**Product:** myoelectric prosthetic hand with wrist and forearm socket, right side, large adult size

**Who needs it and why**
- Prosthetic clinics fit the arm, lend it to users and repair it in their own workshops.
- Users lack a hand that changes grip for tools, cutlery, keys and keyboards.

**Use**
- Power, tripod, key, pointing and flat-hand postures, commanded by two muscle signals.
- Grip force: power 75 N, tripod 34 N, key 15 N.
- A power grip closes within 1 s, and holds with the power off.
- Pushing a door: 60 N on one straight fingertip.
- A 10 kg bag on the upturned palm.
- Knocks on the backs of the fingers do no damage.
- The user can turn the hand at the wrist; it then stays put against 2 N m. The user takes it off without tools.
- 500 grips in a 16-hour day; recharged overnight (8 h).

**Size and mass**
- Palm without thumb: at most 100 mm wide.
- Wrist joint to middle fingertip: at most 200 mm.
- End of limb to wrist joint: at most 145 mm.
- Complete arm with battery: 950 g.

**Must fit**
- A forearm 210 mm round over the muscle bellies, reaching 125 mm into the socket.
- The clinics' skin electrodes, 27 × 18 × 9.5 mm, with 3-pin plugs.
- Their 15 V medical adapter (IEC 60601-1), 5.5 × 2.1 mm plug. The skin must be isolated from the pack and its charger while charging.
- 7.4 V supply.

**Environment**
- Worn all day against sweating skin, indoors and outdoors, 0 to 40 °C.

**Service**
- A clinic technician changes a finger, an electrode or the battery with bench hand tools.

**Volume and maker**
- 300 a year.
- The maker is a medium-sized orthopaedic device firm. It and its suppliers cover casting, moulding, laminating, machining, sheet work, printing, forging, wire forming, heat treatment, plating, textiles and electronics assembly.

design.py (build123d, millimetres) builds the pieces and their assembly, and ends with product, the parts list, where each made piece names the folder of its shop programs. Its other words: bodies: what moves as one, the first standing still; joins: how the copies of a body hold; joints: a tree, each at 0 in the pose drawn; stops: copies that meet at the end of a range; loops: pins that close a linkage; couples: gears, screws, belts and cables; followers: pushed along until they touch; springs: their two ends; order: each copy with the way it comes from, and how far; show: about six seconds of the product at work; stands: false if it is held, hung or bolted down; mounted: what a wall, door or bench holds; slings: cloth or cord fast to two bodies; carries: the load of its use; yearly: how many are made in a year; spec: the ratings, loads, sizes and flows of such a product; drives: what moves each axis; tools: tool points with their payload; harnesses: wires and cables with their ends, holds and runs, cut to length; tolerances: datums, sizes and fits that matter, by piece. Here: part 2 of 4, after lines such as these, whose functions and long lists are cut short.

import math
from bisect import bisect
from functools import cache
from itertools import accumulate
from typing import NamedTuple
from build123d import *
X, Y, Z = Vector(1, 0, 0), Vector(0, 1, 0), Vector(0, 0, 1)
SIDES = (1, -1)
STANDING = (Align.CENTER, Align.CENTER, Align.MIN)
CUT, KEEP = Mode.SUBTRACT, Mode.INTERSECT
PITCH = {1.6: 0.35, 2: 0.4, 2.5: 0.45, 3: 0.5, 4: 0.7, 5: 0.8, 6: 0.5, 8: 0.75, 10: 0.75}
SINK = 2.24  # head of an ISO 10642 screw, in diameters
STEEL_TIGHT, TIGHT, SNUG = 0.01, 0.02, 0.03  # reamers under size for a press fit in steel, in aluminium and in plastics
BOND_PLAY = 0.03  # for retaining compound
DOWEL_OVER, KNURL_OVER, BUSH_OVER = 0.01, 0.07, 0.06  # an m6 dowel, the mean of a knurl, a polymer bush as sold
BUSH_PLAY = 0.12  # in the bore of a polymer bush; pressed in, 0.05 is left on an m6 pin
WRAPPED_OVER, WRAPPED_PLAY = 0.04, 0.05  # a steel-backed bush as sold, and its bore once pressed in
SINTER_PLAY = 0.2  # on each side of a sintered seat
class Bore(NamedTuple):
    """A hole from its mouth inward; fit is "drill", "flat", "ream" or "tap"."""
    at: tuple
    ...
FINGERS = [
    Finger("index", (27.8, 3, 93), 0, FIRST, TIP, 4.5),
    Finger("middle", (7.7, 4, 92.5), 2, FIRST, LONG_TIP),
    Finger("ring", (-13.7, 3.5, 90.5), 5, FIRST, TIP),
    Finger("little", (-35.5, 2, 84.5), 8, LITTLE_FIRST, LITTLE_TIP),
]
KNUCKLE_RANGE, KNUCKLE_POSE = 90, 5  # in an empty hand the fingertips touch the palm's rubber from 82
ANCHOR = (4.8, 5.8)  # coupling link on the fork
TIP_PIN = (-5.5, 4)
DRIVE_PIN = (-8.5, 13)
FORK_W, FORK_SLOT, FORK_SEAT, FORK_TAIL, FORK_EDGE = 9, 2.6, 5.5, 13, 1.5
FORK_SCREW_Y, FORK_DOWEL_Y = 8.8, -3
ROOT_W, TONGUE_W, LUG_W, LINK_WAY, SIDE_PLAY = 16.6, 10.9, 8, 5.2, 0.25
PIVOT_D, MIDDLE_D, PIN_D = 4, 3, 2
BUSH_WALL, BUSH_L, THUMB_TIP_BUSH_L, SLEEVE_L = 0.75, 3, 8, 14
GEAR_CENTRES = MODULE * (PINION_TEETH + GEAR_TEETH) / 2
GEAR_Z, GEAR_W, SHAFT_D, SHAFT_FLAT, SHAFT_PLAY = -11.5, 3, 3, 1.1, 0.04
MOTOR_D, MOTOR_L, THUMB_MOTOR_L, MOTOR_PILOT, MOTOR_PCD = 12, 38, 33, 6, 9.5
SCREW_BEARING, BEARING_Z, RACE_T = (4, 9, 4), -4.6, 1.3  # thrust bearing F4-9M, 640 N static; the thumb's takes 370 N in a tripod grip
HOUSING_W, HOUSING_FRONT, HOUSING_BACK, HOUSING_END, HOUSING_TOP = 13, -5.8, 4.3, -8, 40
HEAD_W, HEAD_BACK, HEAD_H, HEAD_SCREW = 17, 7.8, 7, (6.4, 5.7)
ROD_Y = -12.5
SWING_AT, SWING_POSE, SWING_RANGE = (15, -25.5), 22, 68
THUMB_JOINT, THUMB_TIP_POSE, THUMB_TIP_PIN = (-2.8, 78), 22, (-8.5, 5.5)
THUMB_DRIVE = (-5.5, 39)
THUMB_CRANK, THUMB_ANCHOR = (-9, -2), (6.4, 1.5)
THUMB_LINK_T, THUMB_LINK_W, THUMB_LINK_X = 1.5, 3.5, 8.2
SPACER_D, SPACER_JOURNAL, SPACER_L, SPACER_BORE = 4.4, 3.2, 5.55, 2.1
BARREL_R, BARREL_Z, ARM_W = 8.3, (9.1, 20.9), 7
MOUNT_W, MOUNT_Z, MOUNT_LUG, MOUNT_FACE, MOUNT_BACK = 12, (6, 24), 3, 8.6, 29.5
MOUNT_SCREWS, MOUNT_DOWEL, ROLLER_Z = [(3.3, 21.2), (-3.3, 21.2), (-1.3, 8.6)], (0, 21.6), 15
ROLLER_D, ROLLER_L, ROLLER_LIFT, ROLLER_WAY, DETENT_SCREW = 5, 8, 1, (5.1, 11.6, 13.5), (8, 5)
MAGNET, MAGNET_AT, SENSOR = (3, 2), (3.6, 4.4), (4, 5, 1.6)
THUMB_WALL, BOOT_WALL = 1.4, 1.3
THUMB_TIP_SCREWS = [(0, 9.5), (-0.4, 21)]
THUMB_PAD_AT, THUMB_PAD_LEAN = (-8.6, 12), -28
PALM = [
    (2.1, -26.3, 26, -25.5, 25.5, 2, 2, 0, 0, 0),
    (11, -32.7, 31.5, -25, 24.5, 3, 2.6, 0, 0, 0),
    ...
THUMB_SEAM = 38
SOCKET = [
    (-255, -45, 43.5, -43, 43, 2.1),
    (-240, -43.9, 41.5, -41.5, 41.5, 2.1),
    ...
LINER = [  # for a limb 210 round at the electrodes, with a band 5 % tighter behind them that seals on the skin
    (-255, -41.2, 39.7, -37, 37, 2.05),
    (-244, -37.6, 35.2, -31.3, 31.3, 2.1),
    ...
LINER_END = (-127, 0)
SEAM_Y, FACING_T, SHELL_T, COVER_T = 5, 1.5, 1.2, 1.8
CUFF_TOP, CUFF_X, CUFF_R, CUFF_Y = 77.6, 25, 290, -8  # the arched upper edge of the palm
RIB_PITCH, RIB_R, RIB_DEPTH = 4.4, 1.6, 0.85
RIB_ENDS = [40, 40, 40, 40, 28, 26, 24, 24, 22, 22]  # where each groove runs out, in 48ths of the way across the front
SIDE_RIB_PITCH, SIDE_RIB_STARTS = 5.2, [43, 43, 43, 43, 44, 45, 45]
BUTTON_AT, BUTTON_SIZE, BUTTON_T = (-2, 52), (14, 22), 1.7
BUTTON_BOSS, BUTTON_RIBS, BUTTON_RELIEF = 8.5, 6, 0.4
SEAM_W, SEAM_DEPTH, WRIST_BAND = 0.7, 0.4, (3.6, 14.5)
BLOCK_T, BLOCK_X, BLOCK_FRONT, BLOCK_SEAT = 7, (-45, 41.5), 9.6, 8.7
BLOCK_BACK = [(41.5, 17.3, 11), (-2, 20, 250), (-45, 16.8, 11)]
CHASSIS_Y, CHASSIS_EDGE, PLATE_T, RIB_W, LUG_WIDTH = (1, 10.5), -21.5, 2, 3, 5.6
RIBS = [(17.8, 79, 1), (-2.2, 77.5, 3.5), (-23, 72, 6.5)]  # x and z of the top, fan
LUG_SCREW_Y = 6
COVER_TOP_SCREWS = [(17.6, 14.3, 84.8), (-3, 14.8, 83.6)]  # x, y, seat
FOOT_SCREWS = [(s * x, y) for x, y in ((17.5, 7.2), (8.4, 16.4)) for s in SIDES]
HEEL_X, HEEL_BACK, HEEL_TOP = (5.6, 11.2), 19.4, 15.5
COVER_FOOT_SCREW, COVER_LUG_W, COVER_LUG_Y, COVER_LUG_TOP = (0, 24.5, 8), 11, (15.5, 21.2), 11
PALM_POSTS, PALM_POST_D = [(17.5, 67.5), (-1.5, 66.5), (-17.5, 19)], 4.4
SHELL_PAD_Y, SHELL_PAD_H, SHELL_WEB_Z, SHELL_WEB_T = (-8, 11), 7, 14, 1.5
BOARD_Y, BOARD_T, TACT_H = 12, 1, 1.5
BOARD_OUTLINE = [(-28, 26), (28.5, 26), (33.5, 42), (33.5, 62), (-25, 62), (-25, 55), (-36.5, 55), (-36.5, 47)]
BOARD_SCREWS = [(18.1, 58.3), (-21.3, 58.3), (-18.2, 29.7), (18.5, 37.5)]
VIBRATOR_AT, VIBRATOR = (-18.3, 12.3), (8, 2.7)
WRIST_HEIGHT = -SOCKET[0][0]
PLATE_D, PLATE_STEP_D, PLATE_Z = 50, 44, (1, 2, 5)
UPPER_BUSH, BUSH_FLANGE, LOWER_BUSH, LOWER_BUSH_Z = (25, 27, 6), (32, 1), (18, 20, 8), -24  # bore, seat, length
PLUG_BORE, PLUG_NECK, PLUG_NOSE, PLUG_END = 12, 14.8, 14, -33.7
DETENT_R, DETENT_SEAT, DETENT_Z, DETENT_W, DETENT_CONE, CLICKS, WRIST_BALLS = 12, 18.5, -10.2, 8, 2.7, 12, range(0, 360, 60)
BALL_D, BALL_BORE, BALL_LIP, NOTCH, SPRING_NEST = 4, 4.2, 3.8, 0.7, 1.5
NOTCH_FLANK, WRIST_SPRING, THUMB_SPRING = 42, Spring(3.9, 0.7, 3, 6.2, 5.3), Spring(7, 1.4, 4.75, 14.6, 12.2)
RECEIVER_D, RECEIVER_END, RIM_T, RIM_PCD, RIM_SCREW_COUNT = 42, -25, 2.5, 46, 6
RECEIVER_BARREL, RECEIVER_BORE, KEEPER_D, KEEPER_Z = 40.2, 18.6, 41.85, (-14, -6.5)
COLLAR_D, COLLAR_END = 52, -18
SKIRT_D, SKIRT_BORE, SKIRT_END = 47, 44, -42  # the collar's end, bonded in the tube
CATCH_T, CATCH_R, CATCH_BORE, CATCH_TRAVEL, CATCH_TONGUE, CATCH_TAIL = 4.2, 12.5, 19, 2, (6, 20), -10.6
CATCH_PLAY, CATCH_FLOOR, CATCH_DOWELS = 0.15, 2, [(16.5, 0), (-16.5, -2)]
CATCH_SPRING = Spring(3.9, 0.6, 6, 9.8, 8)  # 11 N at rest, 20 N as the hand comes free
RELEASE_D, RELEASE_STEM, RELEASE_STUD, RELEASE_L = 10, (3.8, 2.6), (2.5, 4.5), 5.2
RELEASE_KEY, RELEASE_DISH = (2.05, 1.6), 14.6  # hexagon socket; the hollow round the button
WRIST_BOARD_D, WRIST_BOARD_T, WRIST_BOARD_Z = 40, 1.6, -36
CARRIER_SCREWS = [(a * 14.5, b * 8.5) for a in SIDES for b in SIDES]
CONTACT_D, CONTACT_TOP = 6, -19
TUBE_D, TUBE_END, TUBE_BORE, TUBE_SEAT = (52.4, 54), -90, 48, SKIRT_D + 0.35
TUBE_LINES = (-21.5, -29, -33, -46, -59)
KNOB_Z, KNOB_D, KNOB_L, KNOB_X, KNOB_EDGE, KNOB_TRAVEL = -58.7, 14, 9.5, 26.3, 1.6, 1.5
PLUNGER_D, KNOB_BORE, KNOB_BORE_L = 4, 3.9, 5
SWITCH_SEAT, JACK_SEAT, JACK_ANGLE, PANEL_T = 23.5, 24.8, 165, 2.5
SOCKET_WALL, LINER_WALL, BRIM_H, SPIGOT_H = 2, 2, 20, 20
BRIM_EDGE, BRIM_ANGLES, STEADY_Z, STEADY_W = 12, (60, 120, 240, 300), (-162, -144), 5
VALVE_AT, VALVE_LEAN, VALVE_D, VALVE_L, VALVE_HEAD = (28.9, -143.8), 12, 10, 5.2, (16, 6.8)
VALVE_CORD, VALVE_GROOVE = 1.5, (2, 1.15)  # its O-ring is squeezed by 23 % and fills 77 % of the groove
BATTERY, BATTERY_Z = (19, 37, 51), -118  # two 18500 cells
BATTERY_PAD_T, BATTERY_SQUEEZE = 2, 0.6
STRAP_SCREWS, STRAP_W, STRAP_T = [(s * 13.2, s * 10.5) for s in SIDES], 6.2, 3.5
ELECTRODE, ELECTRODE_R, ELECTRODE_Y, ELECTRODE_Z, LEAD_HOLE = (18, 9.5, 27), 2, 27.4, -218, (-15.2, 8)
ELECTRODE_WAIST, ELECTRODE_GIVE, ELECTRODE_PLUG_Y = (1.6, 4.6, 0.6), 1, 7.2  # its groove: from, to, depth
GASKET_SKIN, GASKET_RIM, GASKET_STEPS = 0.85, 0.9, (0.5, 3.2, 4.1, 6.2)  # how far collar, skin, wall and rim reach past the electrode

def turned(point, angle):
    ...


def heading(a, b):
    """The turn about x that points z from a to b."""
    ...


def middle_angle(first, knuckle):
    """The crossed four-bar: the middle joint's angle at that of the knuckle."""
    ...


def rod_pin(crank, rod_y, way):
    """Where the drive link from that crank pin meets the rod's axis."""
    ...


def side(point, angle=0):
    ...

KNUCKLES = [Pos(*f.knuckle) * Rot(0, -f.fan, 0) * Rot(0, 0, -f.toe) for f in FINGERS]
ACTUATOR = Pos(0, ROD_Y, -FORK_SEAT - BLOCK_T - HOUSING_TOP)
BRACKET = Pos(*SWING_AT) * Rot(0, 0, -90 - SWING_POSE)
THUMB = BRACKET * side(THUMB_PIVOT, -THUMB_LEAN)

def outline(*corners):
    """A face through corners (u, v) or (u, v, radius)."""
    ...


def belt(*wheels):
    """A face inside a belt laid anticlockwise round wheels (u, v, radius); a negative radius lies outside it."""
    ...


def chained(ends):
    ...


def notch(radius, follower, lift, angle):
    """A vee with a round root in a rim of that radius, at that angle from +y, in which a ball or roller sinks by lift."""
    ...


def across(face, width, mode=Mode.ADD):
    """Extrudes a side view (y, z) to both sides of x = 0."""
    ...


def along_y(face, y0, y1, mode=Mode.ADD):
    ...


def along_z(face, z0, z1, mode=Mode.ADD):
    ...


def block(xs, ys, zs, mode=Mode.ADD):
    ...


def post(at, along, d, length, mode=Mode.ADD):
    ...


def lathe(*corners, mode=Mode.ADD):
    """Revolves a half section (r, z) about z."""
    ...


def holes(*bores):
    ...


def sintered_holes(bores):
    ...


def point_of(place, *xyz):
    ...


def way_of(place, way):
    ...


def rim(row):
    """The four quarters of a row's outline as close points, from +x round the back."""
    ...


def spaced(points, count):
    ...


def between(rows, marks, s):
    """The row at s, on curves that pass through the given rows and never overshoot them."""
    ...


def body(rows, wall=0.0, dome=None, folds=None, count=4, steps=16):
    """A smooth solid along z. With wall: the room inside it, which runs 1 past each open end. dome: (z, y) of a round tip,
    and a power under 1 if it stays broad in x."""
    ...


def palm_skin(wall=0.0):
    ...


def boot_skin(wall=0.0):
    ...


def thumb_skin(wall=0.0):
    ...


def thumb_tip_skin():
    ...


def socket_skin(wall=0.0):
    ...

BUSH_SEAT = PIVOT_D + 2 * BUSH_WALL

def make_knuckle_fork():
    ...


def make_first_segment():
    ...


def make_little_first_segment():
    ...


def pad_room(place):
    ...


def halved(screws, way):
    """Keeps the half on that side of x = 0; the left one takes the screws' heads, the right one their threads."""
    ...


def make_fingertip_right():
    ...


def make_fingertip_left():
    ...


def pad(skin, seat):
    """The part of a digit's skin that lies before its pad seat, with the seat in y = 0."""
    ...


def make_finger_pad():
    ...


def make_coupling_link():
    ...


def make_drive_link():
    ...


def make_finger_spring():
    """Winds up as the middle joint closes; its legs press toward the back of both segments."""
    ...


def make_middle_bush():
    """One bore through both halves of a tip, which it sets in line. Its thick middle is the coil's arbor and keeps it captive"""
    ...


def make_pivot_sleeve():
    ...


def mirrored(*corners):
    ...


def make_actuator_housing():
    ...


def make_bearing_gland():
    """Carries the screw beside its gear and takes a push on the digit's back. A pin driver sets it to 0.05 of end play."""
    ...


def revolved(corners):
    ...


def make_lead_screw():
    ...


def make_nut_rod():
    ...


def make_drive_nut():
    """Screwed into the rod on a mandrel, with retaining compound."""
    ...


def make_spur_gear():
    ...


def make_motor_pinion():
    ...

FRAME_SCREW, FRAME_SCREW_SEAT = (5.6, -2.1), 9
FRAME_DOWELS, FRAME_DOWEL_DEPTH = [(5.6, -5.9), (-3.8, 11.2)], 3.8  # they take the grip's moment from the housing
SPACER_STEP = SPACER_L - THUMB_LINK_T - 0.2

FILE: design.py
SPACER_SECTION = [(SPACER_BORE / 2, 0), (SPACER_D / 2, 0), (SPACER_D / 2, SPACER_STEP), ((SPACER_JOURNAL - 0.09) / 2, SPACER_STEP),
                  ((SPACER_JOURNAL - 0.09) / 2, SPACER_L), (SPACER_BORE / 2, SPACER_L)]


def make_link_spacer():
    return revolved(SPACER_SECTION)


def on_thumb(point):
    """A point (y, z) of the thumb's actuator, in the thumb's frame."""
    return THUMB_DRIVE[0] + point[0], THUMB_DRIVE[1] - point[1]


def thumb_housing_holes(way):
    return [Bore((way * ROOT_W / 2, *THUMB_JOINT), X * -way, PIVOT_D, 4, "ream"),
            *(Bore((way * HOUSING_W / 2, *on_thumb(at)), X * way, PIN_D, 6.1 - FRAME_DOWEL_DEPTH, through=False) for at in FRAME_DOWELS)]


@cache
def whole_thumb_housing():
    screw = on_thumb(FRAME_SCREW)
    with BuildPart() as room:
        add(thumb_skin(THUMB_WALL))
        block((-15, 15), (-20, 20), (69.5, 90), CUT)
        for s in SIDES:
            post((s * HOUSING_W / 2, *screw), X * s, 5.6, 8, CUT)
            for at in FRAME_DOWELS:
                post((s * HOUSING_W / 2, *on_thumb(at)), X * s, 4.8, 8, CUT)
    with BuildPart() as part:
        add(thumb_skin())
        across(belt((-20, 24, 0), (-3, 24, 0), (3, 33.5, 0), (18, 33.5, 0), (18, 50, 0), (*THUMB_JOINT, 5), (-13.5, 74, -5.5), (-20, 66, 0)), 30, KEEP)
        add(room.part, mode=CUT)
        gap = FORK_W / 2 + SIDE_PLAY
        block((-gap, gap), (-20, 20), (69, 90), CUT)
        along_y(belt((0, 66, 3), (0, 72, 3)), -20, 20, CUT)
        for s in SIDES:
            post((0, *screw), X * s, 2.4, 15, CUT)
            post((s * FRAME_SCREW_SEAT, *screw), X * s, 4.2, 5, CUT)
            post((s * SLEEVE_L / 2, *THUMB_JOINT), X * s, 5.4, 3, CUT)
    return part.part


def thumb_housing_half(way):
    ring = seam(thumb_skin(SEAM_DEPTH), THUMB_SEAM)
    with BuildPart() as part:
        add(whole_thumb_housing())
        halved([], way)
        add(ring, mode=CUT)
        sintered_holes(thumb_housing_holes(way))
    return part.part


def make_thumb_housing_right():
    return thumb_housing_half(1)


def make_thumb_housing_left():
    return thumb_housing_half(-1)


THUMB_PAD = side(THUMB_PAD_AT, THUMB_PAD_LEAN)


def thumb_tip_holes(way):
    return [Bore((way * FORK_W / 2, *point), X * -way, d, FORK_W / 2, "ream") for point, d in (((0, 0), BUSH_SEAT - SNUG), (THUMB_TIP_PIN, PIN_D))]


def thumb_tip_half(way):
    with BuildPart() as part:
        add(thumb_tip_skin())
        across(outline((-16, -9), (9, -9), (9, 4.6), (-3, 6, 3), (-7, 9.8, 3), (-16, 9.8)), 30, CUT)
        across(belt((0, 0, 5.2), (1.5, 10, 2), (-8, 10, 2.6), (*THUMB_TIP_PIN, 2.9)), FORK_W)
        across(outline((-4.6, -7), (-4.6, 8.6), (-14, 8.6), (-14, -7)), THUMB_LINK_T + 0.5, CUT)
        add(pad_room(THUMB_PAD), mode=CUT)
        halved(THUMB_TIP_SCREWS, way)
        sintered_holes(thumb_tip_holes(way))
    return part.part


def make_thumb_tip_right():
    return thumb_tip_half(1)


def make_thumb_tip_left():
    return thumb_tip_half(-1)


def make_thumb_pad():
    return pad(thumb_tip_skin(), THUMB_PAD)


def make_thumb_boot():
    """In the thumb's frame. The swing stretches its outer side to twice the length, which takes 0.2 of the detent's 1.5 N m."""
    with BuildPart() as part:
        add(boot_skin())
        add(boot_skin(BOOT_WALL), mode=CUT)
        add(palm_skin().moved(THUMB.inverse()), mode=CUT)
    return part.part


# Palm pieces

def block_edge(depth, shift):
    """Upper or lower edge of the knuckle block from left to right: a fanned seat for each finger, and ramps between them."""
    corners = []
    for place in KNUCKLES[::-1]:
        for way in (-1, 1):
            x, _, z = point_of(place, way * BLOCK_SEAT + 1.2 * way * (way == shift), 0, -depth)
            corners.append((x, z, 3.2 if way == shift else 1))
    left = point_of(KNUCKLES[-1], -16, 0, -depth)
    return [(left[0], left[2]), *corners[1:-1], (48, corners[-1][1])]


def seat_bore(place, at, along, d, depth, **more):
    return Bore(point_of(place, *at), way_of(place, along), d, depth, **more)


BLOCK_TOP = FINGERS[0].knuckle[2] - FORK_SEAT
LUG_GRIP = 5.2
BLOCK_HOLES = [
    *(Bore((x, y, BLOCK_TOP), -Z, 4.8, BLOCK_TOP - z, "flat", False)
      for x, y, z in [*((x, LUG_SCREW_Y, z + LUG_GRIP) for x, z, _ in RIBS), *COVER_TOP_SCREWS]),
    *(Bore((x, LUG_SCREW_Y, z + LUG_GRIP), -Z, 2.7, LUG_GRIP) for x, z, _ in RIBS),
    *(Bore(seat, -Z, 2.7, 6) for seat in COVER_TOP_SCREWS),
]
BLOCK_SEAT_HOLES = [bore for k in KNUCKLES for bore in (
    *(seat_bore(k, (s * HEAD_SCREW[0], ROD_Y + HEAD_SCREW[1], -FORK_SEAT), -Z, 2.2, BLOCK_T + 0.1, sink=2 * SINK) for s in SIDES),
    seat_bore(k, (0, FORK_SCREW_Y, -FORK_SEAT - BLOCK_T), Z, 2.7, BLOCK_T + 0.1, sink=2.5 * SINK),
    seat_bore(k, (0, FORK_DOWEL_Y, -FORK_SEAT), -Z, PIN_D, BLOCK_T + 0.1, fit="ream"))]


def make_knuckle_block():
    front = [(*point_of(place, s * (BLOCK_SEAT - 0.5), -BLOCK_FRONT, -9)[:2], 5.5) for place in KNUCKLES[::-1] for s in (-1, 1)]
    corner = point_of(KNUCKLES[0], BLOCK_X[1] - FINGERS[0].knuckle[0], -BLOCK_FRONT, 0)[1]
    band = outline(*block_edge(FORK_SEAT + BLOCK_T, -1), *block_edge(FORK_SEAT, 1)[::-1])
    with BuildSketch() as pads:  # level seats for the chassis
        add(outline(*block_edge(FORK_SEAT + BLOCK_T, -1), (48, 95), (-55, 95)))
        for x, z, _ in RIBS:
            with Locations((x, z + 5)):
                Rectangle(LUG_WIDTH, 10)
        offset(amount=3.1)
        offset(amount=-3.1)
        add(outline(*block_edge(FORK_SEAT + 1, 1), (50, 80), (50, 99), (-60, 99), (-60, 76)), mode=CUT)
    with BuildPart() as part:
        along_y(band, -10, 22)
        along_y(pads.sketch, *CHASSIS_Y)
        along_z(outline((BLOCK_X[0], front[0][1], 1.5), *front[1:-1], (BLOCK_X[1], corner, 1.5), *BLOCK_BACK), 60, 95, KEEP)
        for place in KNUCKLES:  # way of the nut rod
            post((*point_of(place, 0, ROD_Y - 1.7, -9)[:2], 60), Z, 11, 35, CUT)
        holes(*BLOCK_HOLES, *BLOCK_SEAT_HOLES)
    return part.part


MOUNT_SEAT = SWING_AT[1] + MOUNT_BACK
CHASSIS_HOLES = [
    *(Bore((x, LUG_SCREW_Y, z), -Z, 2.5, 5.7, "tap", False) for x, z, _ in RIBS),
    *(Bore((x, y, PLATE_Z[2]), Z, 3, 6.8, "tap", False) for x, y in FOOT_SCREWS),
    *(Bore((x, BOARD_Y, z), -Y, 2, 4.7, "tap", False) for x, z in BOARD_SCREWS),
    *(Bore((x, CHASSIS_Y[0], z), Y, 2.4, CHASSIS_Y[1] - CHASSIS_Y[0]) for x, z in PALM_POSTS),
    *(Bore((SWING_AT[0] + x, MOUNT_SEAT, z), Y, 2.7, CHASSIS_Y[1] - MOUNT_SEAT) for x, z in MOUNT_SCREWS),
    Bore((SWING_AT[0] + MOUNT_DOWEL[0], MOUNT_SEAT, MOUNT_DOWEL[1]), Y, PIN_D, 4.2, "ream", False),
]


def on_rib(rib, z, aside, radius=0):
    x, top, fan = rib
    return x + (top - z) * math.tan(math.radians(fan)) + aside, z, radius


def make_chassis():
    """A plate behind the motors, with a rib between each pair of them. Its heels stand on either side of the wrist plate's lug"""
    front, back = CHASSIS_Y
    floor, lug, web, r = PLATE_Z[2], LUG_WIDTH / 2, RIB_W / 2, 2.2
    comb = [c for rib in RIBS for c in (on_rib(rib, 54, lug, r), on_rib(rib, rib[1], lug), on_rib(rib, rib[1], -lug), on_rib(rib, 54, -lug, r))]
    arch = [(CHASSIS_EDGE, floor), (-HEEL_X[0], floor), (-HEEL_X[0], 22, 5), (HEEL_X[0], 22, 5), (HEEL_X[0], floor), (21, floor)]
    with BuildPart() as part:
        along_y(outline(*arch, *comb[1:-1], on_rib(RIBS[2], 26, -lug, 3.2), (CHASSIS_EDGE, 16, r)), front, back)
        for a, b, low in zip(RIBS, RIBS[1:], (27.5, 25.5)):
            along_y(outline(on_rib(b, low, web, r), on_rib(a, low, -web, r), on_rib(a, 62, -web, r), on_rib(b, 62, web, r)), front, back - PLATE_T, CUT)
            along_y(outline(on_rib(b, 33, 3.5, 3.2), on_rib(a, 33, -3.5, 3.2), on_rib(a, 48, -3.5, 3.2), on_rib(b, 48, 3.5, 3.2)), front, back, CUT)
        along_y(outline((1, 0), (24, 0), (24, MOUNT_Z[1] + 0.5), (1, MOUNT_Z[1] + 0.5, r)), front, MOUNT_SEAT, CUT)
        for x, z in BOARD_SCREWS:
            post((x, back, z), Y, 4.4, BOARD_Y - back)
        for s in SIDES:
            block([s * x for x in HEEL_X], (back, HEEL_BACK), (floor, HEEL_TOP))
        holes(*CHASSIS_HOLES)
    return part.part


def cuff(x):
    return CUFF_TOP - (x - CUFF_X) ** 2 / (2 * CUFF_R)


def under_block():
    along_y(outline(*block_edge(FORK_SEAT + BLOCK_T, -1), (48, 95), (-55, 95)), -30, 30, CUT)


def palm_side():
    """Trims a layer of the palm's skin at the seam, under the knuckles and inside the boot."""
    block((-60, 60), (SEAM_Y - 0.2, 40), (-5, 95), CUT)
    under_block()
    arc = [Vector(x, cuff(x)) for x in (-55, 0, 50)]
    along_y(chained([arc, [Vector(50, 95)], [Vector(-55, 95)]]), -30, CUFF_Y, CUT)
    add(boot_skin(BOOT_WALL + 0.6).moved(THUMB), mode=CUT)


def palm_groove(drop, stations):
    """A round groove below the palm's upper edge that runs out at both ends."""
    def on_skin(k, z):
        quarters = rim(between(PALM, [r[0] for r in PALM], z))
        return [p for q in (2, 3, 0) for p in spaced(quarters[q], 24)][k - 1:k + 2]

    spots = [on_skin(k, cuff(on_skin(k, CUFF_TOP - drop)[1].X) - drop) for k in stations]
    sections = []
    for k, (a, p, b) in enumerate(spots):
        out = (b - a).cross(Z).normalized()
        floor = p - out * (RIB_DEPTH if 0 < k < len(spots) - 1 else -0.4)
        lips = [floor + out * RIB_R + Z * (s * RIB_R) for s in SIDES]
        sections.append(Wire([Edge.make_spline([lips[0], floor, lips[1]]), Edge.make_line(*lips[::-1])]))
    return Solid.make_loft(sections)


def make_palm_facing():
    with BuildPart() as part:
        add(palm_skin())
        add([palm_groove(RIB_PITCH * k, range(4, end + 1, 2)) for k, end in enumerate(RIB_ENDS, 1)], mode=CUT)
        add([palm_groove(SIDE_RIB_PITCH * k, range(start, 50)) for k, start in enumerate(SIDE_RIB_STARTS, 1)], mode=CUT)
        add(palm_skin(FACING_T), mode=CUT)
        palm_side()
    return part.part


def make_palm_shell():
    """Two pads on the outer actuators' feet and a web at the chassis keep its sides off the gears when the hand is squeezed"""
    with BuildPart() as room:
        add(palm_skin(FACING_T + SHELL_T))
        for x, z in PALM_POSTS:
            post((x, CHASSIS_Y[0], z), -Y, PALM_POST_D, 30, CUT)
        for s, knuckle in zip(SIDES, (KNUCKLES[0], KNUCKLES[-1])):
            with Locations(knuckle * ACTUATOR):
                block((s * (HOUSING_W / 2 + SINTER_PLAY), s * 20), SHELL_PAD_Y, (-SHELL_PAD_H, 0), CUT)
        block((-40, CHASSIS_EDGE - SINTER_PLAY), (-40, SEAM_Y), (SHELL_WEB_Z, SHELL_WEB_Z + SHELL_WEB_T), CUT)
    with BuildPart() as part:
        add(palm_skin(FACING_T + 0.04))
        add(room.part, mode=CUT)
        block((-40, 40), (-40, 40), (-5, PALM[0][0]), CUT)
        palm_side()
        post((*SWING_AT, BARREL_Z[0] - 1), Z, 22.5, 14, CUT)
        block([SWING_AT[0] + s * (MOUNT_W / 2 + 0.6) for s in SIDES], (-40, 0), (MOUNT_Z[0] - 0.6, MOUNT_Z[1] + SENSOR[2] + 0.6), CUT)
        holes(*(Bore((x, CHASSIS_Y[0], z), -Y, 1.8, 8) for x, z in PALM_POSTS))
    return part.part


BUTTON_Y = between(PALM, [r[0] for r in PALM], BUTTON_AT[1])[4]
BUTTON_SEAT = BUTTON_Y - 1.4
TACT_TOP = BOARD_Y + BOARD_T + TACT_H


def oval(width, height):
    return Face(Wire([Edge.make_ellipse(height / 2, width / 2)])).rotate(Axis.Z, 90)


def seam(floor, z):
    """The ring of a sculpted body that a seam at that height takes away."""
    with BuildPart() as part:
        block((-60, 60), (-60, 60), (z - SEAM_W / 2, z + SEAM_W / 2))
        add(floor, mode=CUT)
    return part.part


def make_back_cover():
    width, height = BUTTON_SIZE
    band_edges = [seam(palm_skin(SEAM_DEPTH), z) for z in WRIST_BAND]
    with BuildPart() as room:
        add(palm_skin(COVER_T))
        along_y(Pos(*BUTTON_AT) * oval(width + 3, height + 3), BUTTON_SEAT - 1.2, 30, CUT)
        block((-4.5, 4.5), (COVER_LUG_Y[1], 30), (PLATE_Z[2] + SINTER_PLAY, COVER_LUG_TOP + 1.5), CUT)
        for x, y, _ in COVER_TOP_SCREWS:
            along_z(belt((x, y, 2.6), (x, 30, 2.6)), 71.5, 90, CUT)
    with BuildPart() as part:
        add(palm_skin())
        add(room.part, mode=CUT)
        block((-60, 60), (-40, SEAM_Y + 0.2), (-5, 95), CUT)
        add(band_edges, mode=CUT)
        under_block()
        along_y(Pos(*BUTTON_AT) * oval(width + 0.5, height + 0.5), BUTTON_SEAT, 30, CUT)
        along_y(Pos(*BUTTON_AT) * oval(width - 3, height - 3), 16, 30, CUT)
        holes(Bore(COVER_FOOT_SCREW, -Y, 3.4, 4, sink=3 * SINK), *(Bore((x, y, 82), -Z, 1.8, 9) for x, y, _ in COVER_TOP_SCREWS))
    return part.part


def make_programme_button():
    """A rubber membrane whose stem reaches the switch on the board; origin on its seat."""
    with BuildPart() as part:
        extrude(oval(*BUTTON_SIZE), BUTTON_T, dir=Z)
        fillet(part.edges().sort_by(Axis.Z)[-1], 0.7)
        with BuildSketch(Plane.XY.offset(BUTTON_T)):
            with PolarLocations(BUTTON_SIZE[1] / 4, BUTTON_RIBS, start_angle=90):
                Rectangle(BUTTON_SIZE[1] / 2, 2 * BUTTON_RELIEF)
            Ellipse(*(size / 2 - 1.2 for size in BUTTON_SIZE), mode=KEEP)
            Circle(BUTTON_BOSS / 2)
        extrude(amount=BUTTON_RELIEF)
        with Locations(Plane.YX):
            Cone(2.2, 1.6, BUTTON_SEAT - TACT_TOP - 0.6, align=STANDING)
    return part.part


def make_control_board():
    """The bare board, seen from the back of the hand"""
    with BuildPart() as part:
        along_z(outline(*((-x, z) for x, z in BOARD_OUTLINE)), 0, BOARD_T)
        with Locations(*((-x, z) for x, z in BOARD_SCREWS)):
            Hole(1.1)
    return part.part


# Wrist and forearm pieces

LAND = (DETENT_Z - DETENT_W / 2, DETENT_Z + DETENT_W / 2)
CATCH_Z = RECEIVER_END - CATCH_T / 2
NECK_Z = (RECEIVER_END - CATCH_T - 2 * CATCH_PLAY, RECEIVER_END + 0.4)
PLATE_SECTION = [
    (PLUG_BORE / 2, PLUG_END), (PLUG_NOSE / 2, PLUG_END), (LOWER_BUSH[0] / 2, NECK_Z[0] - 1),
    (LOWER_BUSH[0] / 2, NECK_Z[0]), (PLUG_NECK / 2, NECK_Z[0]), (PLUG_NECK / 2, NECK_Z[1]), (LOWER_BUSH[0] / 2, NECK_Z[1]),
    (LOWER_BUSH[0] / 2, LAND[0] - 1), (DETENT_SEAT / 2, LAND[0]), (DETENT_SEAT / 2, LAND[1]),
    (UPPER_BUSH[0] / 2 - 0.5, LAND[1]), (UPPER_BUSH[0] / 2, LAND[1] + 0.8), (UPPER_BUSH[0] / 2, PLATE_Z[0]), (PLATE_D / 2, PLATE_Z[0]),
    (PLATE_D / 2, PLATE_Z[1]), (PLATE_STEP_D / 2, PLATE_Z[1]), (PLATE_STEP_D / 2, COVER_LUG_TOP), (PLUG_BORE / 2, COVER_LUG_TOP),
]
PLATE_HOLES = [Bore((*p, PLATE_Z[0]), Z, 3.4, PLATE_Z[2] - PLATE_Z[0], sink=3 * SINK) for p in FOOT_SCREWS]
COVER_LUG_HOLE = Bore((0, COVER_LUG_Y[1], COVER_FOOT_SCREW[2]), -Y, 3, COVER_LUG_Y[1] - COVER_LUG_Y[0], "tap")


def make_wrist_plate():
    """The hand's plug: its nose pushes the catch aside, which drops into the neck. The lug locates the chassis and takes the back cover's screw."""
    with BuildSketch() as top:
        Circle(PLATE_D / 2)
        with Locations((0, sum(COVER_LUG_Y) / 2)):
            Rectangle(COVER_LUG_W, COVER_LUG_HOLE.depth, mode=CUT)
    with BuildPart() as part:
        lathe(*PLATE_SECTION)
        along_z(top.sketch, PLATE_Z[2], COVER_LUG_TOP, CUT)
        holes(*PLATE_HOLES, COVER_LUG_HOLE)
    return part.part


def radial(angle, r, z):
    """Mouth and direction of a hole toward the forearm's axis."""
    return (*turned((r, 0), angle), z), -Vector(turned((1, 0), angle))


RIM_SCREWS = [turned((RIM_PCD / 2, 0), 360 * (k + 0.5) / RIM_SCREW_COUNT) for k in range(RIM_SCREW_COUNT)]
LAND_R = DETENT_R + 0.15
RECEIVER_OUTSIDE = [(RECEIVER_BARREL / 2 - 0.5, RECEIVER_END), (RECEIVER_BARREL / 2, RECEIVER_END + 0.5), (RECEIVER_BARREL / 2, KEEPER_Z[1]),
                    (RECEIVER_D / 2 - 0.3, KEEPER_Z[1]), (RECEIVER_D / 2, KEEPER_Z[1] + 0.3), (RECEIVER_D / 2, -RIM_T),
                    (COLLAR_D / 2, -RIM_T), (COLLAR_D / 2, -0.3), (COLLAR_D / 2 - 0.3, 0)]
RECEIVER_INSIDE = [(UPPER_BUSH[1] / 2 + 0.5, 0), (UPPER_BUSH[1] / 2, -0.5), (UPPER_BUSH[1] / 2, LAND[1] - 0.5), (LAND_R, LAND[1] - 0.5),
                   (LAND_R, LAND[0] - 0.8), (LOWER_BUSH[1] / 2 + 0.5, LAND[0] - 0.8), (LOWER_BUSH[1] / 2, LAND[0] - 1.6),
                   (LOWER_BUSH[1] / 2, LOWER_BUSH_Z), (RECEIVER_BORE / 2, LOWER_BUSH_Z), (RECEIVER_BORE / 2, RECEIVER_END)]
RECEIVER_HOLES = [
    *(Bore(*radial(a, RECEIVER_BARREL / 2, DETENT_Z), BALL_LIP, RECEIVER_BARREL / 2 - DETENT_R + 0.5) for a in WRIST_BALLS),
    *(Bore((*p, 0), -Z, 2.2, RIM_T, sink=2 * SINK) for p in RIM_SCREWS),
    *(Bore((*p, RECEIVER_END), Z, 2, 4.2, "tap", False) for p in CARRIER_SCREWS),
    *(Bore((*p, RECEIVER_END), Z, PIN_D, 4.6, "ream", False) for p in CATCH_DOWELS),
]
BALL_POCKETS = [Bore(*radial(a, RECEIVER_BARREL / 2, DETENT_Z), BALL_BORE, RECEIVER_BARREL / 2 - LAND_R - 0.4, "flat", False) for a in WRIST_BALLS]


def make_wrist_receiver():
    """A lip in each pocket keeps its ball while the hand is off. It lifts out once the release button and six screws are undone."""
    with BuildPart() as part:
        lathe(*RECEIVER_OUTSIDE, *RECEIVER_INSIDE)
        holes(*RECEIVER_HOLES, *BALL_POCKETS)
    return part.part


KEEPER_BORE = RECEIVER_BARREL + BOND_PLAY
KEEPER_SECTION = [(KEEPER_D / 2, KEEPER_Z[0]), (KEEPER_D / 2, KEEPER_Z[1]), (KEEPER_BORE / 2 + 0.4, KEEPER_Z[1]), (KEEPER_BORE / 2, KEEPER_Z[1] - 1),
                  (KEEPER_BORE / 2, KEEPER_Z[0])]

def make_spring_keeper():
    """Shuts the receiver's six pockets, so that balls and springs stay in when it is out of the collar"""
    return revolved(KEEPER_SECTION)


DETENT_BORE = DETENT_SEAT - 0.03
DETENT_SECTION = [(DETENT_BORE / 2, 0), (DETENT_R - 1, 0), (DETENT_R, DETENT_CONE), (DETENT_R, DETENT_W - 0.3), (DETENT_R - 0.3, DETENT_W),
                  (DETENT_BORE / 2 + 0.4, DETENT_W), (DETENT_BORE / 2, DETENT_W - 0.4)]


def detent_ring(corners):
    with BuildPart() as part:
        lathe(*corners)
        for k in range(CLICKS):
            along_z(notch(DETENT_R, BALL_D, NOTCH, 360 * k / CLICKS), 0, DETENT_W, CUT)
    return part.part


def make_detent_ring():
    """Hardened, and pressed on a seat of its own; its cone lifts the balls as the hand goes in"""
    return detent_ring(DETENT_SECTION)


def tube(outside, inside, length):
    with BuildPart() as part:
        Cylinder(outside / 2, length, align=STANDING)
        Hole(inside / 2)
    return part.part


def coil_spring(size):
    return tube(size.outer, size.outer - 2 * size.wire, size.fitted)


def make_detent_spring():
    return coil_spring(WRIST_SPRING)


def make_thumb_detent_spring():
    return coil_spring(THUMB_SPRING)


def make_catch_spring():
    return coil_spring(CATCH_SPRING)


CATCH_HOLE = Bore((0, CATCH_TONGUE[1], CATCH_T / 2), -Y, RELEASE_STUD[0], RELEASE_STUD[1] + 0.7, "tap", False)


def catch_outline():
    width, end = CATCH_TONGUE
    with BuildSketch() as sketch:
        with Locations((0, (end + CATCH_TAIL) / 2)):
            Rectangle(width, end - CATCH_TAIL)
        with Locations((0, CATCH_TRAVEL)):
            Circle(CATCH_R)
            Circle(CATCH_BORE / 2, mode=CUT)
    return sketch.sketch


def make_wrist_catch():
    """Its spring holds the bore's edge 1.5 deep in the plug's neck; the release button brings the bore onto the axis, 0.5 clear."""
    with BuildPart() as part:
        extrude(catch_outline(), CATCH_T)
        holes(CATCH_HOLE)
    return part.part


CATCH_WAY_Z = RECEIVER_END - CATCH_T - CATCH_PLAY
CATCH_HOUSING_HOLES = [*(Bore((*at, RECEIVER_END), -Z, 2.4, RECEIVER_END - WRIST_BOARD_Z) for at in CARRIER_SCREWS),
                       *(Bore((*at, RECEIVER_END), -Z, PIN_D + 0.1, CATCH_T + CATCH_PLAY + CATCH_FLOOR) for at in CATCH_DOWELS),
                       Bore((0, 0, CATCH_WAY_Z), -Z, CATCH_BORE, CATCH_FLOOR + 0.5, "flat")]


def make_catch_housing():
    """Guides and stops the catch under the receiver, on two dowels, and carries the wrist board on four posts."""
    slot, nest, seat, r = CATCH_TONGUE[0] / 2 + SIDE_PLAY, CATCH_SPRING.outer / 2 + 0.2, CATCH_TAIL - CATCH_SPRING.fitted, 1.1
    with BuildSketch() as way:
        with Locations((0, CATCH_TRAVEL / 2)):
            RectangleRounded(2 * (CATCH_R + SIDE_PLAY), 2 * CATCH_R + CATCH_TRAVEL, CATCH_R)
        add(mirrored((slot, CATCH_TAIL - CATCH_TRAVEL - r, r), (slot, WRIST_BOARD_D)))
        add(mirrored((nest, seat + r), (nest, 0)))
        add(belt(*((s * (nest - 0.4), seat + r, r) for s in SIDES)))
    with BuildPart() as part:
        post((0, 0, RECEIVER_END), -Z, WRIST_BOARD_D, RECEIVER_END - CATCH_WAY_Z + CATCH_FLOOR)
        for at in CARRIER_SCREWS:
            post((*at, CATCH_WAY_Z), -Z, 5.4, CATCH_WAY_Z - WRIST_BOARD_Z)
        along_z(way.sketch, CATCH_WAY_Z, RECEIVER_END, CUT)
        holes(*CATCH_HOUSING_HOLES)
    return part.part


RELEASE_SECTION = [(0, -RELEASE_STUD[1]), (RELEASE_STUD[0] / 2 - 0.3, -RELEASE_STUD[1]), (RELEASE_STUD[0] / 2, 0.3 - RELEASE_STUD[1]),
                   (RELEASE_STUD[0] / 2, -1.1), (0.9, -1.1), (0.9, 0), (RELEASE_STEM[0] / 2, 0), (RELEASE_STEM[0] / 2, RELEASE_STEM[1]),
                   (RELEASE_D / 2, RELEASE_STEM[1]), (RELEASE_D / 2, RELEASE_L - 0.5), (RELEASE_D / 2 - 0.5, RELEASE_L), (0, RELEASE_L)]
RELEASE_PILOT = Bore((0, 0, RELEASE_L), -Z, RELEASE_KEY[0], RELEASE_KEY[1] + 0.6, "flat", False)


def make_release_button():
    """Lies 1.1 under the tube's skin and frees the hand 2.6 under it, where only a fingertip reaches. A 2 mm key turns it."""
    with BuildPart() as part:
        lathe(*RELEASE_SECTION)
        holes(RELEASE_PILOT)
        with BuildSketch(Plane.XY.offset(RELEASE_L)):
            RegularPolygon(RELEASE_KEY[0] / 2 + 0.005, 6, major_radius=False)
        extrude(amount=-RELEASE_KEY[1], mode=CUT)
    return part.part


def make_wrist_board():
    """The bare junction board of the forearm, seen from the battery"""
    with BuildPart() as part:
        Cylinder(WRIST_BOARD_D / 2, WRIST_BOARD_T, align=STANDING)
        with Locations(*CARRIER_SCREWS):
            Hole(1.1)
    return part.part


COLLAR_BORE = RECEIVER_D + 0.05
COLLAR_OUTSIDE = [(SKIRT_D / 2 - 0.5, SKIRT_END), (SKIRT_D / 2, SKIRT_END + 1), (SKIRT_D / 2, COLLAR_END), (COLLAR_D / 2 - 0.4, COLLAR_END),
                  (COLLAR_D / 2, COLLAR_END + 0.4), (COLLAR_D / 2, -RIM_T - 0.4), (COLLAR_D / 2 - 0.4, -RIM_T)]
COLLAR_INSIDE = [(COLLAR_BORE / 2 + 0.4, -RIM_T), (COLLAR_BORE / 2, -RIM_T - 1), (COLLAR_BORE / 2, RECEIVER_END + 4),
                 (SKIRT_BORE / 2, RECEIVER_END + 3), (SKIRT_BORE / 2, SKIRT_END)]
COLLAR_HOLES = [Bore(*radial(90, SKIRT_D / 2, CATCH_Z), RELEASE_D + 0.5, 3), *(Bore((*p, -RIM_T), -Z, 2, 6.2, "tap", False) for p in RIM_SCREWS)]


def make_wrist_collar():
    """The forearm's wrist ring."""
    with BuildPart() as part:
        lathe(*COLLAR_OUTSIDE, *COLLAR_INSIDE)
        holes(*COLLAR_HOLES)
    return part.part


def tube_radius(z):
    return (TUBE_D[0] + (TUBE_D[1] - TUBE_D[0]) * (z - COLLAR_END) / (TUBE_END - COLLAR_END)) / 2


TUBE_PORTS = [Bore(*radial(0, SWITCH_SEAT, KNOB_Z), 10.3, PANEL_T), Bore(*radial(JACK_ANGLE, JACK_SEAT, KNOB_Z), 8.3, PANEL_T)]


def make_wrist_tube():
    wraps = [c for z in TUBE_LINES for c in ((tube_radius(z), z + 0.5), (tube_radius(z) - 0.35, z), (tube_radius(z), z - 0.5))]
    with BuildPart() as part:
        lathe((TUBE_SEAT / 2, COLLAR_END), (TUBE_D[0] / 2, COLLAR_END), *wraps, (TUBE_D[1] / 2, TUBE_END, 0.6), (TUBE_BORE / 2, TUBE_END),
              (TUBE_BORE / 2, SKIRT_END - 3), (TUBE_SEAT / 2, SKIRT_END - 1))
        for port, boss, recess in zip(TUBE_PORTS, (17.5, 13), (KNOB_D + 0.6, 10.6)):
            inner = Vector(port.at) + port.along * port.depth
            post(inner, -port.along, boss, TUBE_BORE / 2 + 0.2 - math.hypot(inner.X, inner.Y))
            post(port.at, -port.along, recess, 6, CUT)
        holes(*TUBE_PORTS, Bore(*radial(90, tube_radius(CATCH_Z), CATCH_Z), RELEASE_D + 0.8, 4, sink=RELEASE_DISH))
    return part.part


def brim_screw(angle):
    """Its spot face on the outer socket, and the way in."""
    z, x0, x1, y0, y1, n = between(SOCKET, [r[0] for r in SOCKET], SOCKET[0][0] + BRIM_EDGE)
    c, s = turned((1, 0), angle)
    r = (abs(2 * c / (x1 - x0)) ** n + abs(2 * s / (y1 - y0)) ** n) ** (-1 / n) - BRIM_SPOT
    return ((x0 + x1) / 2 + r * c, r * s, z), Vector(-c, -s)


BRIM_SPOT, LINER_SEAT = 0.4, SOCKET_WALL + SINTER_PLAY
BRIM_SCREWS = [brim_screw(a) for a in BRIM_ANGLES]
BRIM_INSERT = SOCKET_WALL + 0.1
VALVE = side(VALVE_AT, VALVE_LEAN - 90)
VALVE_WAY = way_of(VALVE, -Z)
VALVE_HOLE = Bore(point_of(VALVE, 0, 0, 0), VALVE_WAY, VALVE_D, VALVE_L + 2, "tap")
BATTERY_FLOOR, BATTERY_TOP = BATTERY_Z - BATTERY_PAD_T + BATTERY_SQUEEZE, BATTERY_Z + BATTERY[2]


def battery_outline(more=0.0):
    width, depth, _ = BATTERY
    return belt(*((0, s * (depth - width) / 2, width / 2 + more) for s in SIDES))


def electrode_outline(more=0.0):
    return mirrored(*((ELECTRODE[0] / 2 + more, s * (ELECTRODE[2] / 2 + more), ELECTRODE_R + more) for s in SIDES))


def make_outer_socket():
    """With the spigot for the wrist tube and the battery's pocket."""
    floor, r = BATTERY_FLOOR, TUBE_BORE / 2 - SINTER_PLAY
    channel = mirrored(*((ELECTRODE[0] / 2 + 0.5, s * (ELECTRODE_Y + ELECTRODE[1] + ELECTRODE_GIVE), ELECTRODE_R) for s in SIDES))
    with BuildPart() as room:
        add(socket_skin(SOCKET_WALL))
        lathe((0, 0), (0, TUBE_END - 2), (r - SOCKET_WALL, TUBE_END - 2), (40, TUBE_END - 30), (40, 0), mode=CUT)
        along_z(channel, SOCKET[0][0], ELECTRODE_Z + ELECTRODE[2] / 2 + 0.5)
    with BuildPart() as part:
        add(socket_skin())
        add(room.part, mode=CUT)
        lathe((r - SOCKET_WALL, TUBE_END - 1), (r, TUBE_END - 1), (r, TUBE_END + SPIGOT_H - 1), (r - 0.6, TUBE_END + SPIGOT_H),
              (r - SOCKET_WALL, TUBE_END + SPIGOT_H))
        along_z(battery_outline(2), floor - 1.5, TUBE_END - 1)
        for at in STRAP_SCREWS:
            foot = Vector(at).normalized() * (r - SOCKET_WALL)
            along_z(belt((*at, STRAP_W / 2), (foot.X, foot.Y, 1.5)), TUBE_END - 1, BATTERY_TOP)
            holes(Bore((*at, BATTERY_TOP), -Z, 1.8, 8))
        along_z(battery_outline(0.5), floor, TUBE_END + 1, CUT)
        for at, way in BRIM_SCREWS:
            holes(Bore(at, way, 4.5, 5))
            post(at, -way, 8.4, 3, CUT)
        holes(Bore(VALVE_HOLE.at, -VALVE_WAY, VALVE_HEAD[0] + 1, VALVE_HEAD[1]))
        holes(*(Bore((s * LEAD_HOLE[0], s * LEAD_HOLE[1], TUBE_END), -Z, 6.8, 3) for s in SIDES))
    return part.part


def make_battery_pad():
    """Foam that sticks to the pocket's floor only, and presses the pack against its strap"""
    with BuildPart() as part:
        along_z(battery_outline(), 0, BATTERY_PAD_T)
    return part.part


def make_battery_strap():
    """With it unscrewed, the pack slides out through the collar"""
    with BuildPart() as part:
        along_z(belt(*((*at, STRAP_W / 2) for at in STRAP_SCREWS)), 0, STRAP_T)
        holes(*(Bore((*at, 0), Z, 2.5, STRAP_T) for at in STRAP_SCREWS))
    return part.part


def make_electrode_gasket():
    """Stretched into the electrode's groove, it seals the window; its thin skin presses the contacts on the limb with 3 N a mm"""
    (front, back, deep), (collar, skin, wall, flange) = ELECTRODE_WAIST, GASKET_STEPS
    with BuildPart() as part:
        along_y(electrode_outline(wall), front, back)
        along_y(electrode_outline(flange), back, back + GASKET_RIM)
        along_y(electrode_outline(skin), front + GASKET_SKIN, back + GASKET_RIM, CUT)
        along_y(electrode_outline(collar), front, back)
        along_y(electrode_outline(-deep - 0.2), front, back, CUT)
    return part.part


def make_inner_socket():
    """It bears in the outer socket at its brim and, 90 further on, by four ribs, so that the screws take pull and no bending.
    Sealed with lacquer, it is airtight by itself: valve and electrodes seat on it, and not on the outer socket."""
    windows, seat = Pos(0, ELECTRODE_Z), ELECTRODE_Y + ELECTRODE_WAIST[1]
    rib = (-STEADY_W / 2, STEADY_W / 2)
    with BuildPart() as part:
        block((-50, 50), (-50, 50), (SOCKET[0][0] + 0.5, SOCKET[0][0] + BRIM_H))
        block((-50, 50), rib, STEADY_Z)
        block(rib, (-50, 50), STEADY_Z)
        post(VALVE.position, VALVE_WAY, VALVE_HEAD[0] + 2, 12)
        post(VALVE.position, -VALVE_WAY, VALVE_HEAD[0] + 1, VALVE_HEAD[1], CUT)
        along_y(windows * electrode_outline(GASKET_STEPS[3] + 0.4), -seat, seat)
        add(socket_skin(LINER_SEAT), mode=KEEP)
        add(body(LINER, dome=LINER_END, steps=36))
        add(body(LINER, LINER_WALL, dome=LINER_END, steps=36), mode=CUT)
        fillet(part.faces().sort_by(Axis.Z)[0].inner_wires()[0].edges(), 1.8)  # the edge that meets the skin
        along_y(windows * electrode_outline(GASKET_STEPS[2] + 0.1), -40, 40, CUT)
        for s in SIDES:
            along_y(windows * electrode_outline(GASKET_STEPS[3] + SINTER_PLAY), *sorted((s * seat, s * 45)), CUT)
        holes(VALVE_HOLE._replace(d=VALVE_D - PITCH[VALVE_D]), *(Bore(at, way, 5, BRIM_INSERT + 5) for at, way in BRIM_SCREWS))
    return part.part


KNOB_SECTION = [(KNOB_BORE / 2, 0), (KNOB_D / 2, 0), (KNOB_D / 2 - 0.3, KNOB_L, KNOB_EDGE), (0, KNOB_L), (0, KNOB_BORE_L), (KNOB_BORE / 2, KNOB_BORE_L)]


def make_switch_knob():
    return revolved(KNOB_SECTION)


# Bought parts

def make_screw(kind, d, length):
    """ISO 4762, ISO 7380, ISO 10642 or a tapping screw."""
    r = d / 2
    head, high = {"ISO4762": ({1.6: 3, 2: 3.8, 2.5: 4.5, 3: 5.5}.get(d), d), "ISO7380": {2.5: (4.7, 1.4), 4: (7.6, 2.2)}.get(d),
                  "ISO10642": (SINK * d, 0), "TAPPING": (1.9 * d, 0.83 * d)}[kind]
    point = [(0.1 * d, -length), (r, 0.8 * d - length)] if kind == "TAPPING" else [(0.76 * r, -length), (r, 0.12 * d - length)]
    crown = {"ISO4762": [(r, 0), (head / 2, 0), (head / 2, 0.9 * high), (0.46 * head, high)],
             "ISO7380": [(r, 0), (head / 2, 0), (head / 2, 0.6, 0.6), (0.4 * d, high)],
             "ISO10642": [(r, r - head / 2), (head / 2, 0)],
             "TAPPING": [(r, 0), (head / 2, 0), (head / 2, high, 0.4 * high)]}[kind]
    with BuildPart() as part:
        lathe((0, -length), *point, *crown, (0, high))
        with BuildSketch(Plane.XY.offset(high)):
            if kind == "TAPPING":
                Rectangle(d, d / 4)
                Rectangle(d / 4, d)
            else:
                RegularPolygon(1.25 if d > 3 else 1 if d == 3 or (kind, d) == ("ISO4762", 2.5) else 0.75, 6, major_radius=False)
        extrude(amount=-0.4 * d, mode=CUT)
    return part.part


def make_set_screw(d, length):
    with BuildPart() as part:
        post((0, 0, 0), -Z, d, length)
        chamfer(part.edges().sort_by(Axis.Z)[0], 0.12 * d)
        with BuildSketch():
            RegularPolygon(d / 4, 6, major_radius=False)
        extrude(amount=-1.5, mode=CUT)
    return part.part


def make_panel_nut(d):
    with BuildPart() as part:
        with BuildSketch():
            RegularPolygon(d / 2 + 1, 6, major_radius=False)
            Circle(d / 2, mode=CUT)
        extrude(amount=2)
    return part.part


def make_dowel(d, length, knurl=0):
    """A knurled end is drawn plain, at its mean diameter"""
    with BuildPart() as part:
        Cylinder((d + DOWEL_OVER) / 2, length, align=STANDING)
        chamfer(part.edges().filter_by(GeomType.CIRCLE), d / 10)
        if knurl:
            post((0, 0, length - 0.4), -Z, d + KNURL_OVER, knurl)
    return part.part


def make_thrust_washers(bore, outside, width):
    """The shaft washer with its caged balls, and the housing washer."""
    return tube(outside - 0.2, bore, width - RACE_T), tube(outside, bore + 0.2, RACE_T)


def make_bush(bore, seat, length, over=BUSH_OVER, play=BUSH_PLAY):
    return tube(seat + over, bore + play, length)


def make_flanged_bush(bore, seat, length):
    inside, outside, (flange, high) = (bore + BUSH_PLAY) / 2, (seat + BUSH_OVER) / 2, BUSH_FLANGE
    return revolved([(inside, -length), (outside, -length), (outside, 0), (flange / 2, 0), (flange / 2, high), (inside, high)])


def make_insert():
    return revolved([(2, 0), (2, -4), (2.5, -4), (2.5, 0)])


def make_round(d, length):
    with BuildPart() as part:
        Cylinder(d / 2, length, align=STANDING)
    return part.part


def make_thumb_sensor():
    with BuildPart() as part:
        Box(*SENSOR, align=STANDING)
    return part.part


def make_ball():
    with BuildPart() as part:
        Sphere(BALL_D / 2)
    return part.part


def make_gear_motor(length):
    r = MOTOR_D / 2
    with BuildPart() as part:
        lathe((0, 6), (1.52, 6), (1.52, -1), (MOTOR_PILOT / 2 - 0.01, -1), (MOTOR_PILOT / 2 - 0.01, 0), (r, 0), (r, 11), (r - 0.3, 11.3), (r, 11.6),
              (r, length - 5.6), (r - 0.3, length - 5.3), (r, length - 5), (r, length, 0.5), (0, length))
        for s in SIDES:
            post((s * MOTOR_PCD / 2, 0, 0), Z, 1.6, 3.2, CUT)
    return part.part


def make_motor_shaft():
    with BuildPart() as part:
        lathe((0, GEAR_Z), (SHAFT_D / 2 - 0.3, GEAR_Z), (SHAFT_D / 2, GEAR_Z + 0.3), (SHAFT_D / 2, 5.95), (0, 5.95))
        block((-2, 2), (SHAFT_FLAT, 2), (GEAR_Z, -3), CUT)
    return part.part


def make_contact_sleeve():
    r = (PLUG_BORE - BOND_PLAY) / 2
    bore = CONTACT_D / 2 + 0.1
    return revolved([(0, -1), (0, CONTACT_TOP + 0.5), (bore, CONTACT_TOP + 0.5), (bore, PLUG_END + 1), (bore + 1, PLUG_END), (r, PLUG_END), (r, -1, 0.5)])


def make_contact_post():
    """Its four pins are soldered in the wrist board, and the sleeve pulls off it with the hand."""
    r, foot = CONTACT_D / 2, WRIST_BOARD_Z + 1.8
    return revolved([(0, WRIST_BOARD_Z), (5.5, WRIST_BOARD_Z), (5.5, foot), (r, foot), (r, CONTACT_TOP, 1.5), (0, CONTACT_TOP)])


def make_power_switch():
    return revolved([(0, -11), (4.4, -11), (4.4, -5), (5, -5), (5, 0), (6, 0), (6, 1), (2.03, 1), (2.03, -6), (0, -6)])


def make_switch_plunger():
    top = KNOB_X + KNOB_BORE_L - SWITCH_SEAT - 1
    return revolved([(0, KNOB_TRAVEL - 6), (PLUNGER_D / 2, KNOB_TRAVEL - 6), (PLUNGER_D / 2, top, 0.4), (0, top)])


def make_charge_socket():
    return revolved([(0, -13), (3.25, -13), (3.25, -8), (4, -8), (4, 0), (5, 0), (5, 2), (2.8, 2), (2.8, -8), (1, -8), (1, 0), (0, 0)])


def make_battery():
    with BuildPart() as part:
        along_z(battery_outline(), 0, BATTERY[2])
    return part.part


def make_electrode():
    """Its three contacts look toward -y; the socket is in its upper end, and the gain trimmer in its back."""
    front, back, deep = ELECTRODE_WAIST
    with BuildPart() as part:
        along_y(electrode_outline(), 0, ELECTRODE[1])
        fillet(part.faces().sort_by(Axis.Y)[-1].edges(), 1.5)
        along_y(electrode_outline(1), front, back, CUT)
        along_y(electrode_outline(-deep), front, back)
        post((0, ELECTRODE[1], 0), -Y, 5, 0.5, CUT)
        with BuildSketch(Plane.XZ):
            with GridLocations(0, 9, 1, 3):
                SlotOverall(12, 4.5)
        extrude(amount=0.6)
    return part.part


def make_vibrator():
    return revolved([(0, 0), (VIBRATOR[0] / 2, 0), (VIBRATOR[0] / 2, VIBRATOR[1], 0.4), (0, VIBRATOR[1])])


def make_valve():
    """It lets air out as the limb goes in, and back in while its button is pressed. Its head has two flats, and a groove for the O-ring."""
    r, head, high, (wide, deep) = VALVE_D / 2, VALVE_HEAD[0] / 2, VALVE_HEAD[1], VALVE_GROOVE
    with BuildPart() as part:
        lathe((0, 0), (2, 0), (2, -VALVE_L), (r, -VALVE_L), (r, deep), (r + wide, deep), (r + wide, 0), (head, 0), (head, high, 0.8), (4, high),
              (4, high - 2), (3.2, high - 2), (3.2, high, 0.6), (0, high))
        for s in SIDES:
            block((s * (head - 1), s * head), (-head, head), (high - 2.4, high), CUT)
    return part.part


def make_o_ring(bore, cord):
    with BuildPart() as part:
        Torus((bore + cord) / 2, cord / 2)
    return part.part



HAND = Pos(0, 0, WRIST_HEIGHT)
BASES = [HAND * k for k in KNUCKLES]
FIRSTS = [b * side((0, 0), KNUCKLE_POSE) for b in BASES]
MIDDLES = [p * Pos(0, 0, f.first) for p, f in zip(FIRSTS, FINGERS)]
TIPS = [p * side((0, 0), middle_angle(f.first, KNUCKLE_POSE)) for p, f in zip(MIDDLES, FINGERS)]
COUPLERS = [b * side(ANCHOR, heading(ANCHOR, point_of(b.inverse() * t, 0, *TIP_PIN)[1:])) for b, t in zip(BASES, TIPS)]
MOUNT, SWING, STEM = HAND * Pos(*SWING_AT), HAND * BRACKET, HAND * THUMB
THUMB_END = STEM * side(THUMB_JOINT, THUMB_TIP_POSE)
CRANK = turned(DRIVE_PIN, KNUCKLE_POSE)
ROD_PIN, THUMB_ROD_PIN = rod_pin(CRANK, ROD_Y, -1), rod_pin(THUMB_CRANK, THUMB_DRIVE[0], 1)
DRIVES = [*(b * ACTUATOR for b in BASES), STEM * side(THUMB_DRIVE) * Rot(0, 180, 0)]
MOTORS = [d * Pos(0, GEAR_CENTRES) for d in DRIVES]
RODS = [*(b * side(ROD_PIN) for b in BASES), STEM * side(THUMB_ROD_PIN) * Rot(0, 180, 0)]
LINKS = [*(b * side(ROD_PIN, heading(ROD_PIN, CRANK)) for b in BASES), STEM * side(THUMB_ROD_PIN, heading(THUMB_ROD_PIN, THUMB_CRANK))]


def aim(at, way):
    return Plane(at, z_dir=way).location


def pin_at(point, length):
    return aim((-length / 2, *point), X)


def pair(place, x, point=(0, 0)):
    """Right and left of a link, each looking outward."""
    return [place * aim((s * x, *point), X * s) for s in SIDES]


BALLS = [HAND * Rot(0, 0, a) * aim((DETENT_R + BALL_D / 2 - NOTCH, 0, DETENT_Z), X) for a in WRIST_BALLS]
ROLLER = MOUNT * aim((0, BARREL_R + ROLLER_D / 2 - ROLLER_LIFT, ROLLER_Z), Y)
CATCH = HAND * aim((0, CATCH_TAIL, CATCH_Z), -Y)
JACK = HAND * Rot(0, 0, JACK_ANGLE) * aim((JACK_SEAT, 0, KNOB_Z), X)
SWITCH = HAND * aim((SWITCH_SEAT, 0, KNOB_Z), X)
ELECTRODES = [HAND * Rot(0, 0, a) * Pos(0, ELECTRODE_Y, ELECTRODE_Z) for a in (0, 180)]

if __name__ == "__main__":
    fork, first, little_first = make_knuckle_fork(), make_first_segment(), make_little_first_segment()
    tip_right, tip_left, finger_pad = make_fingertip_right(), make_fingertip_left(), make_finger_pad()
    coupler, drive_link, coil, sleeve = make_coupling_link(), make_drive_link(), make_finger_spring(), make_pivot_sleeve()
    housing, lead_screw, rod = make_actuator_housing(), make_lead_screw(), make_nut_rod()
    gear, pinion, motor, shaft = make_spur_gear(), make_motor_pinion(), make_gear_motor(MOTOR_L), make_motor_shaft()
    (shaft_washer, housing_washer), gland, drive_nut = make_thrust_washers(*SCREW_BEARING), make_bearing_gland(), make_drive_nut()
    bush, thumb_bush = make_bush(PIVOT_D, BUSH_SEAT, BUSH_L), make_bush(PIVOT_D, BUSH_SEAT, BUSH_L, WRAPPED_OVER, WRAPPED_PLAY)
    middle_bush, insert, ball, spring = make_middle_bush(), make_insert(), make_ball(), make_detent_spring()
    electrode, gasket = make_electrode(), make_electrode_gasket()
    pin_6, pin_8, pin_12 = (make_dowel(PIN_D, length) for length in (6, 8, 12))
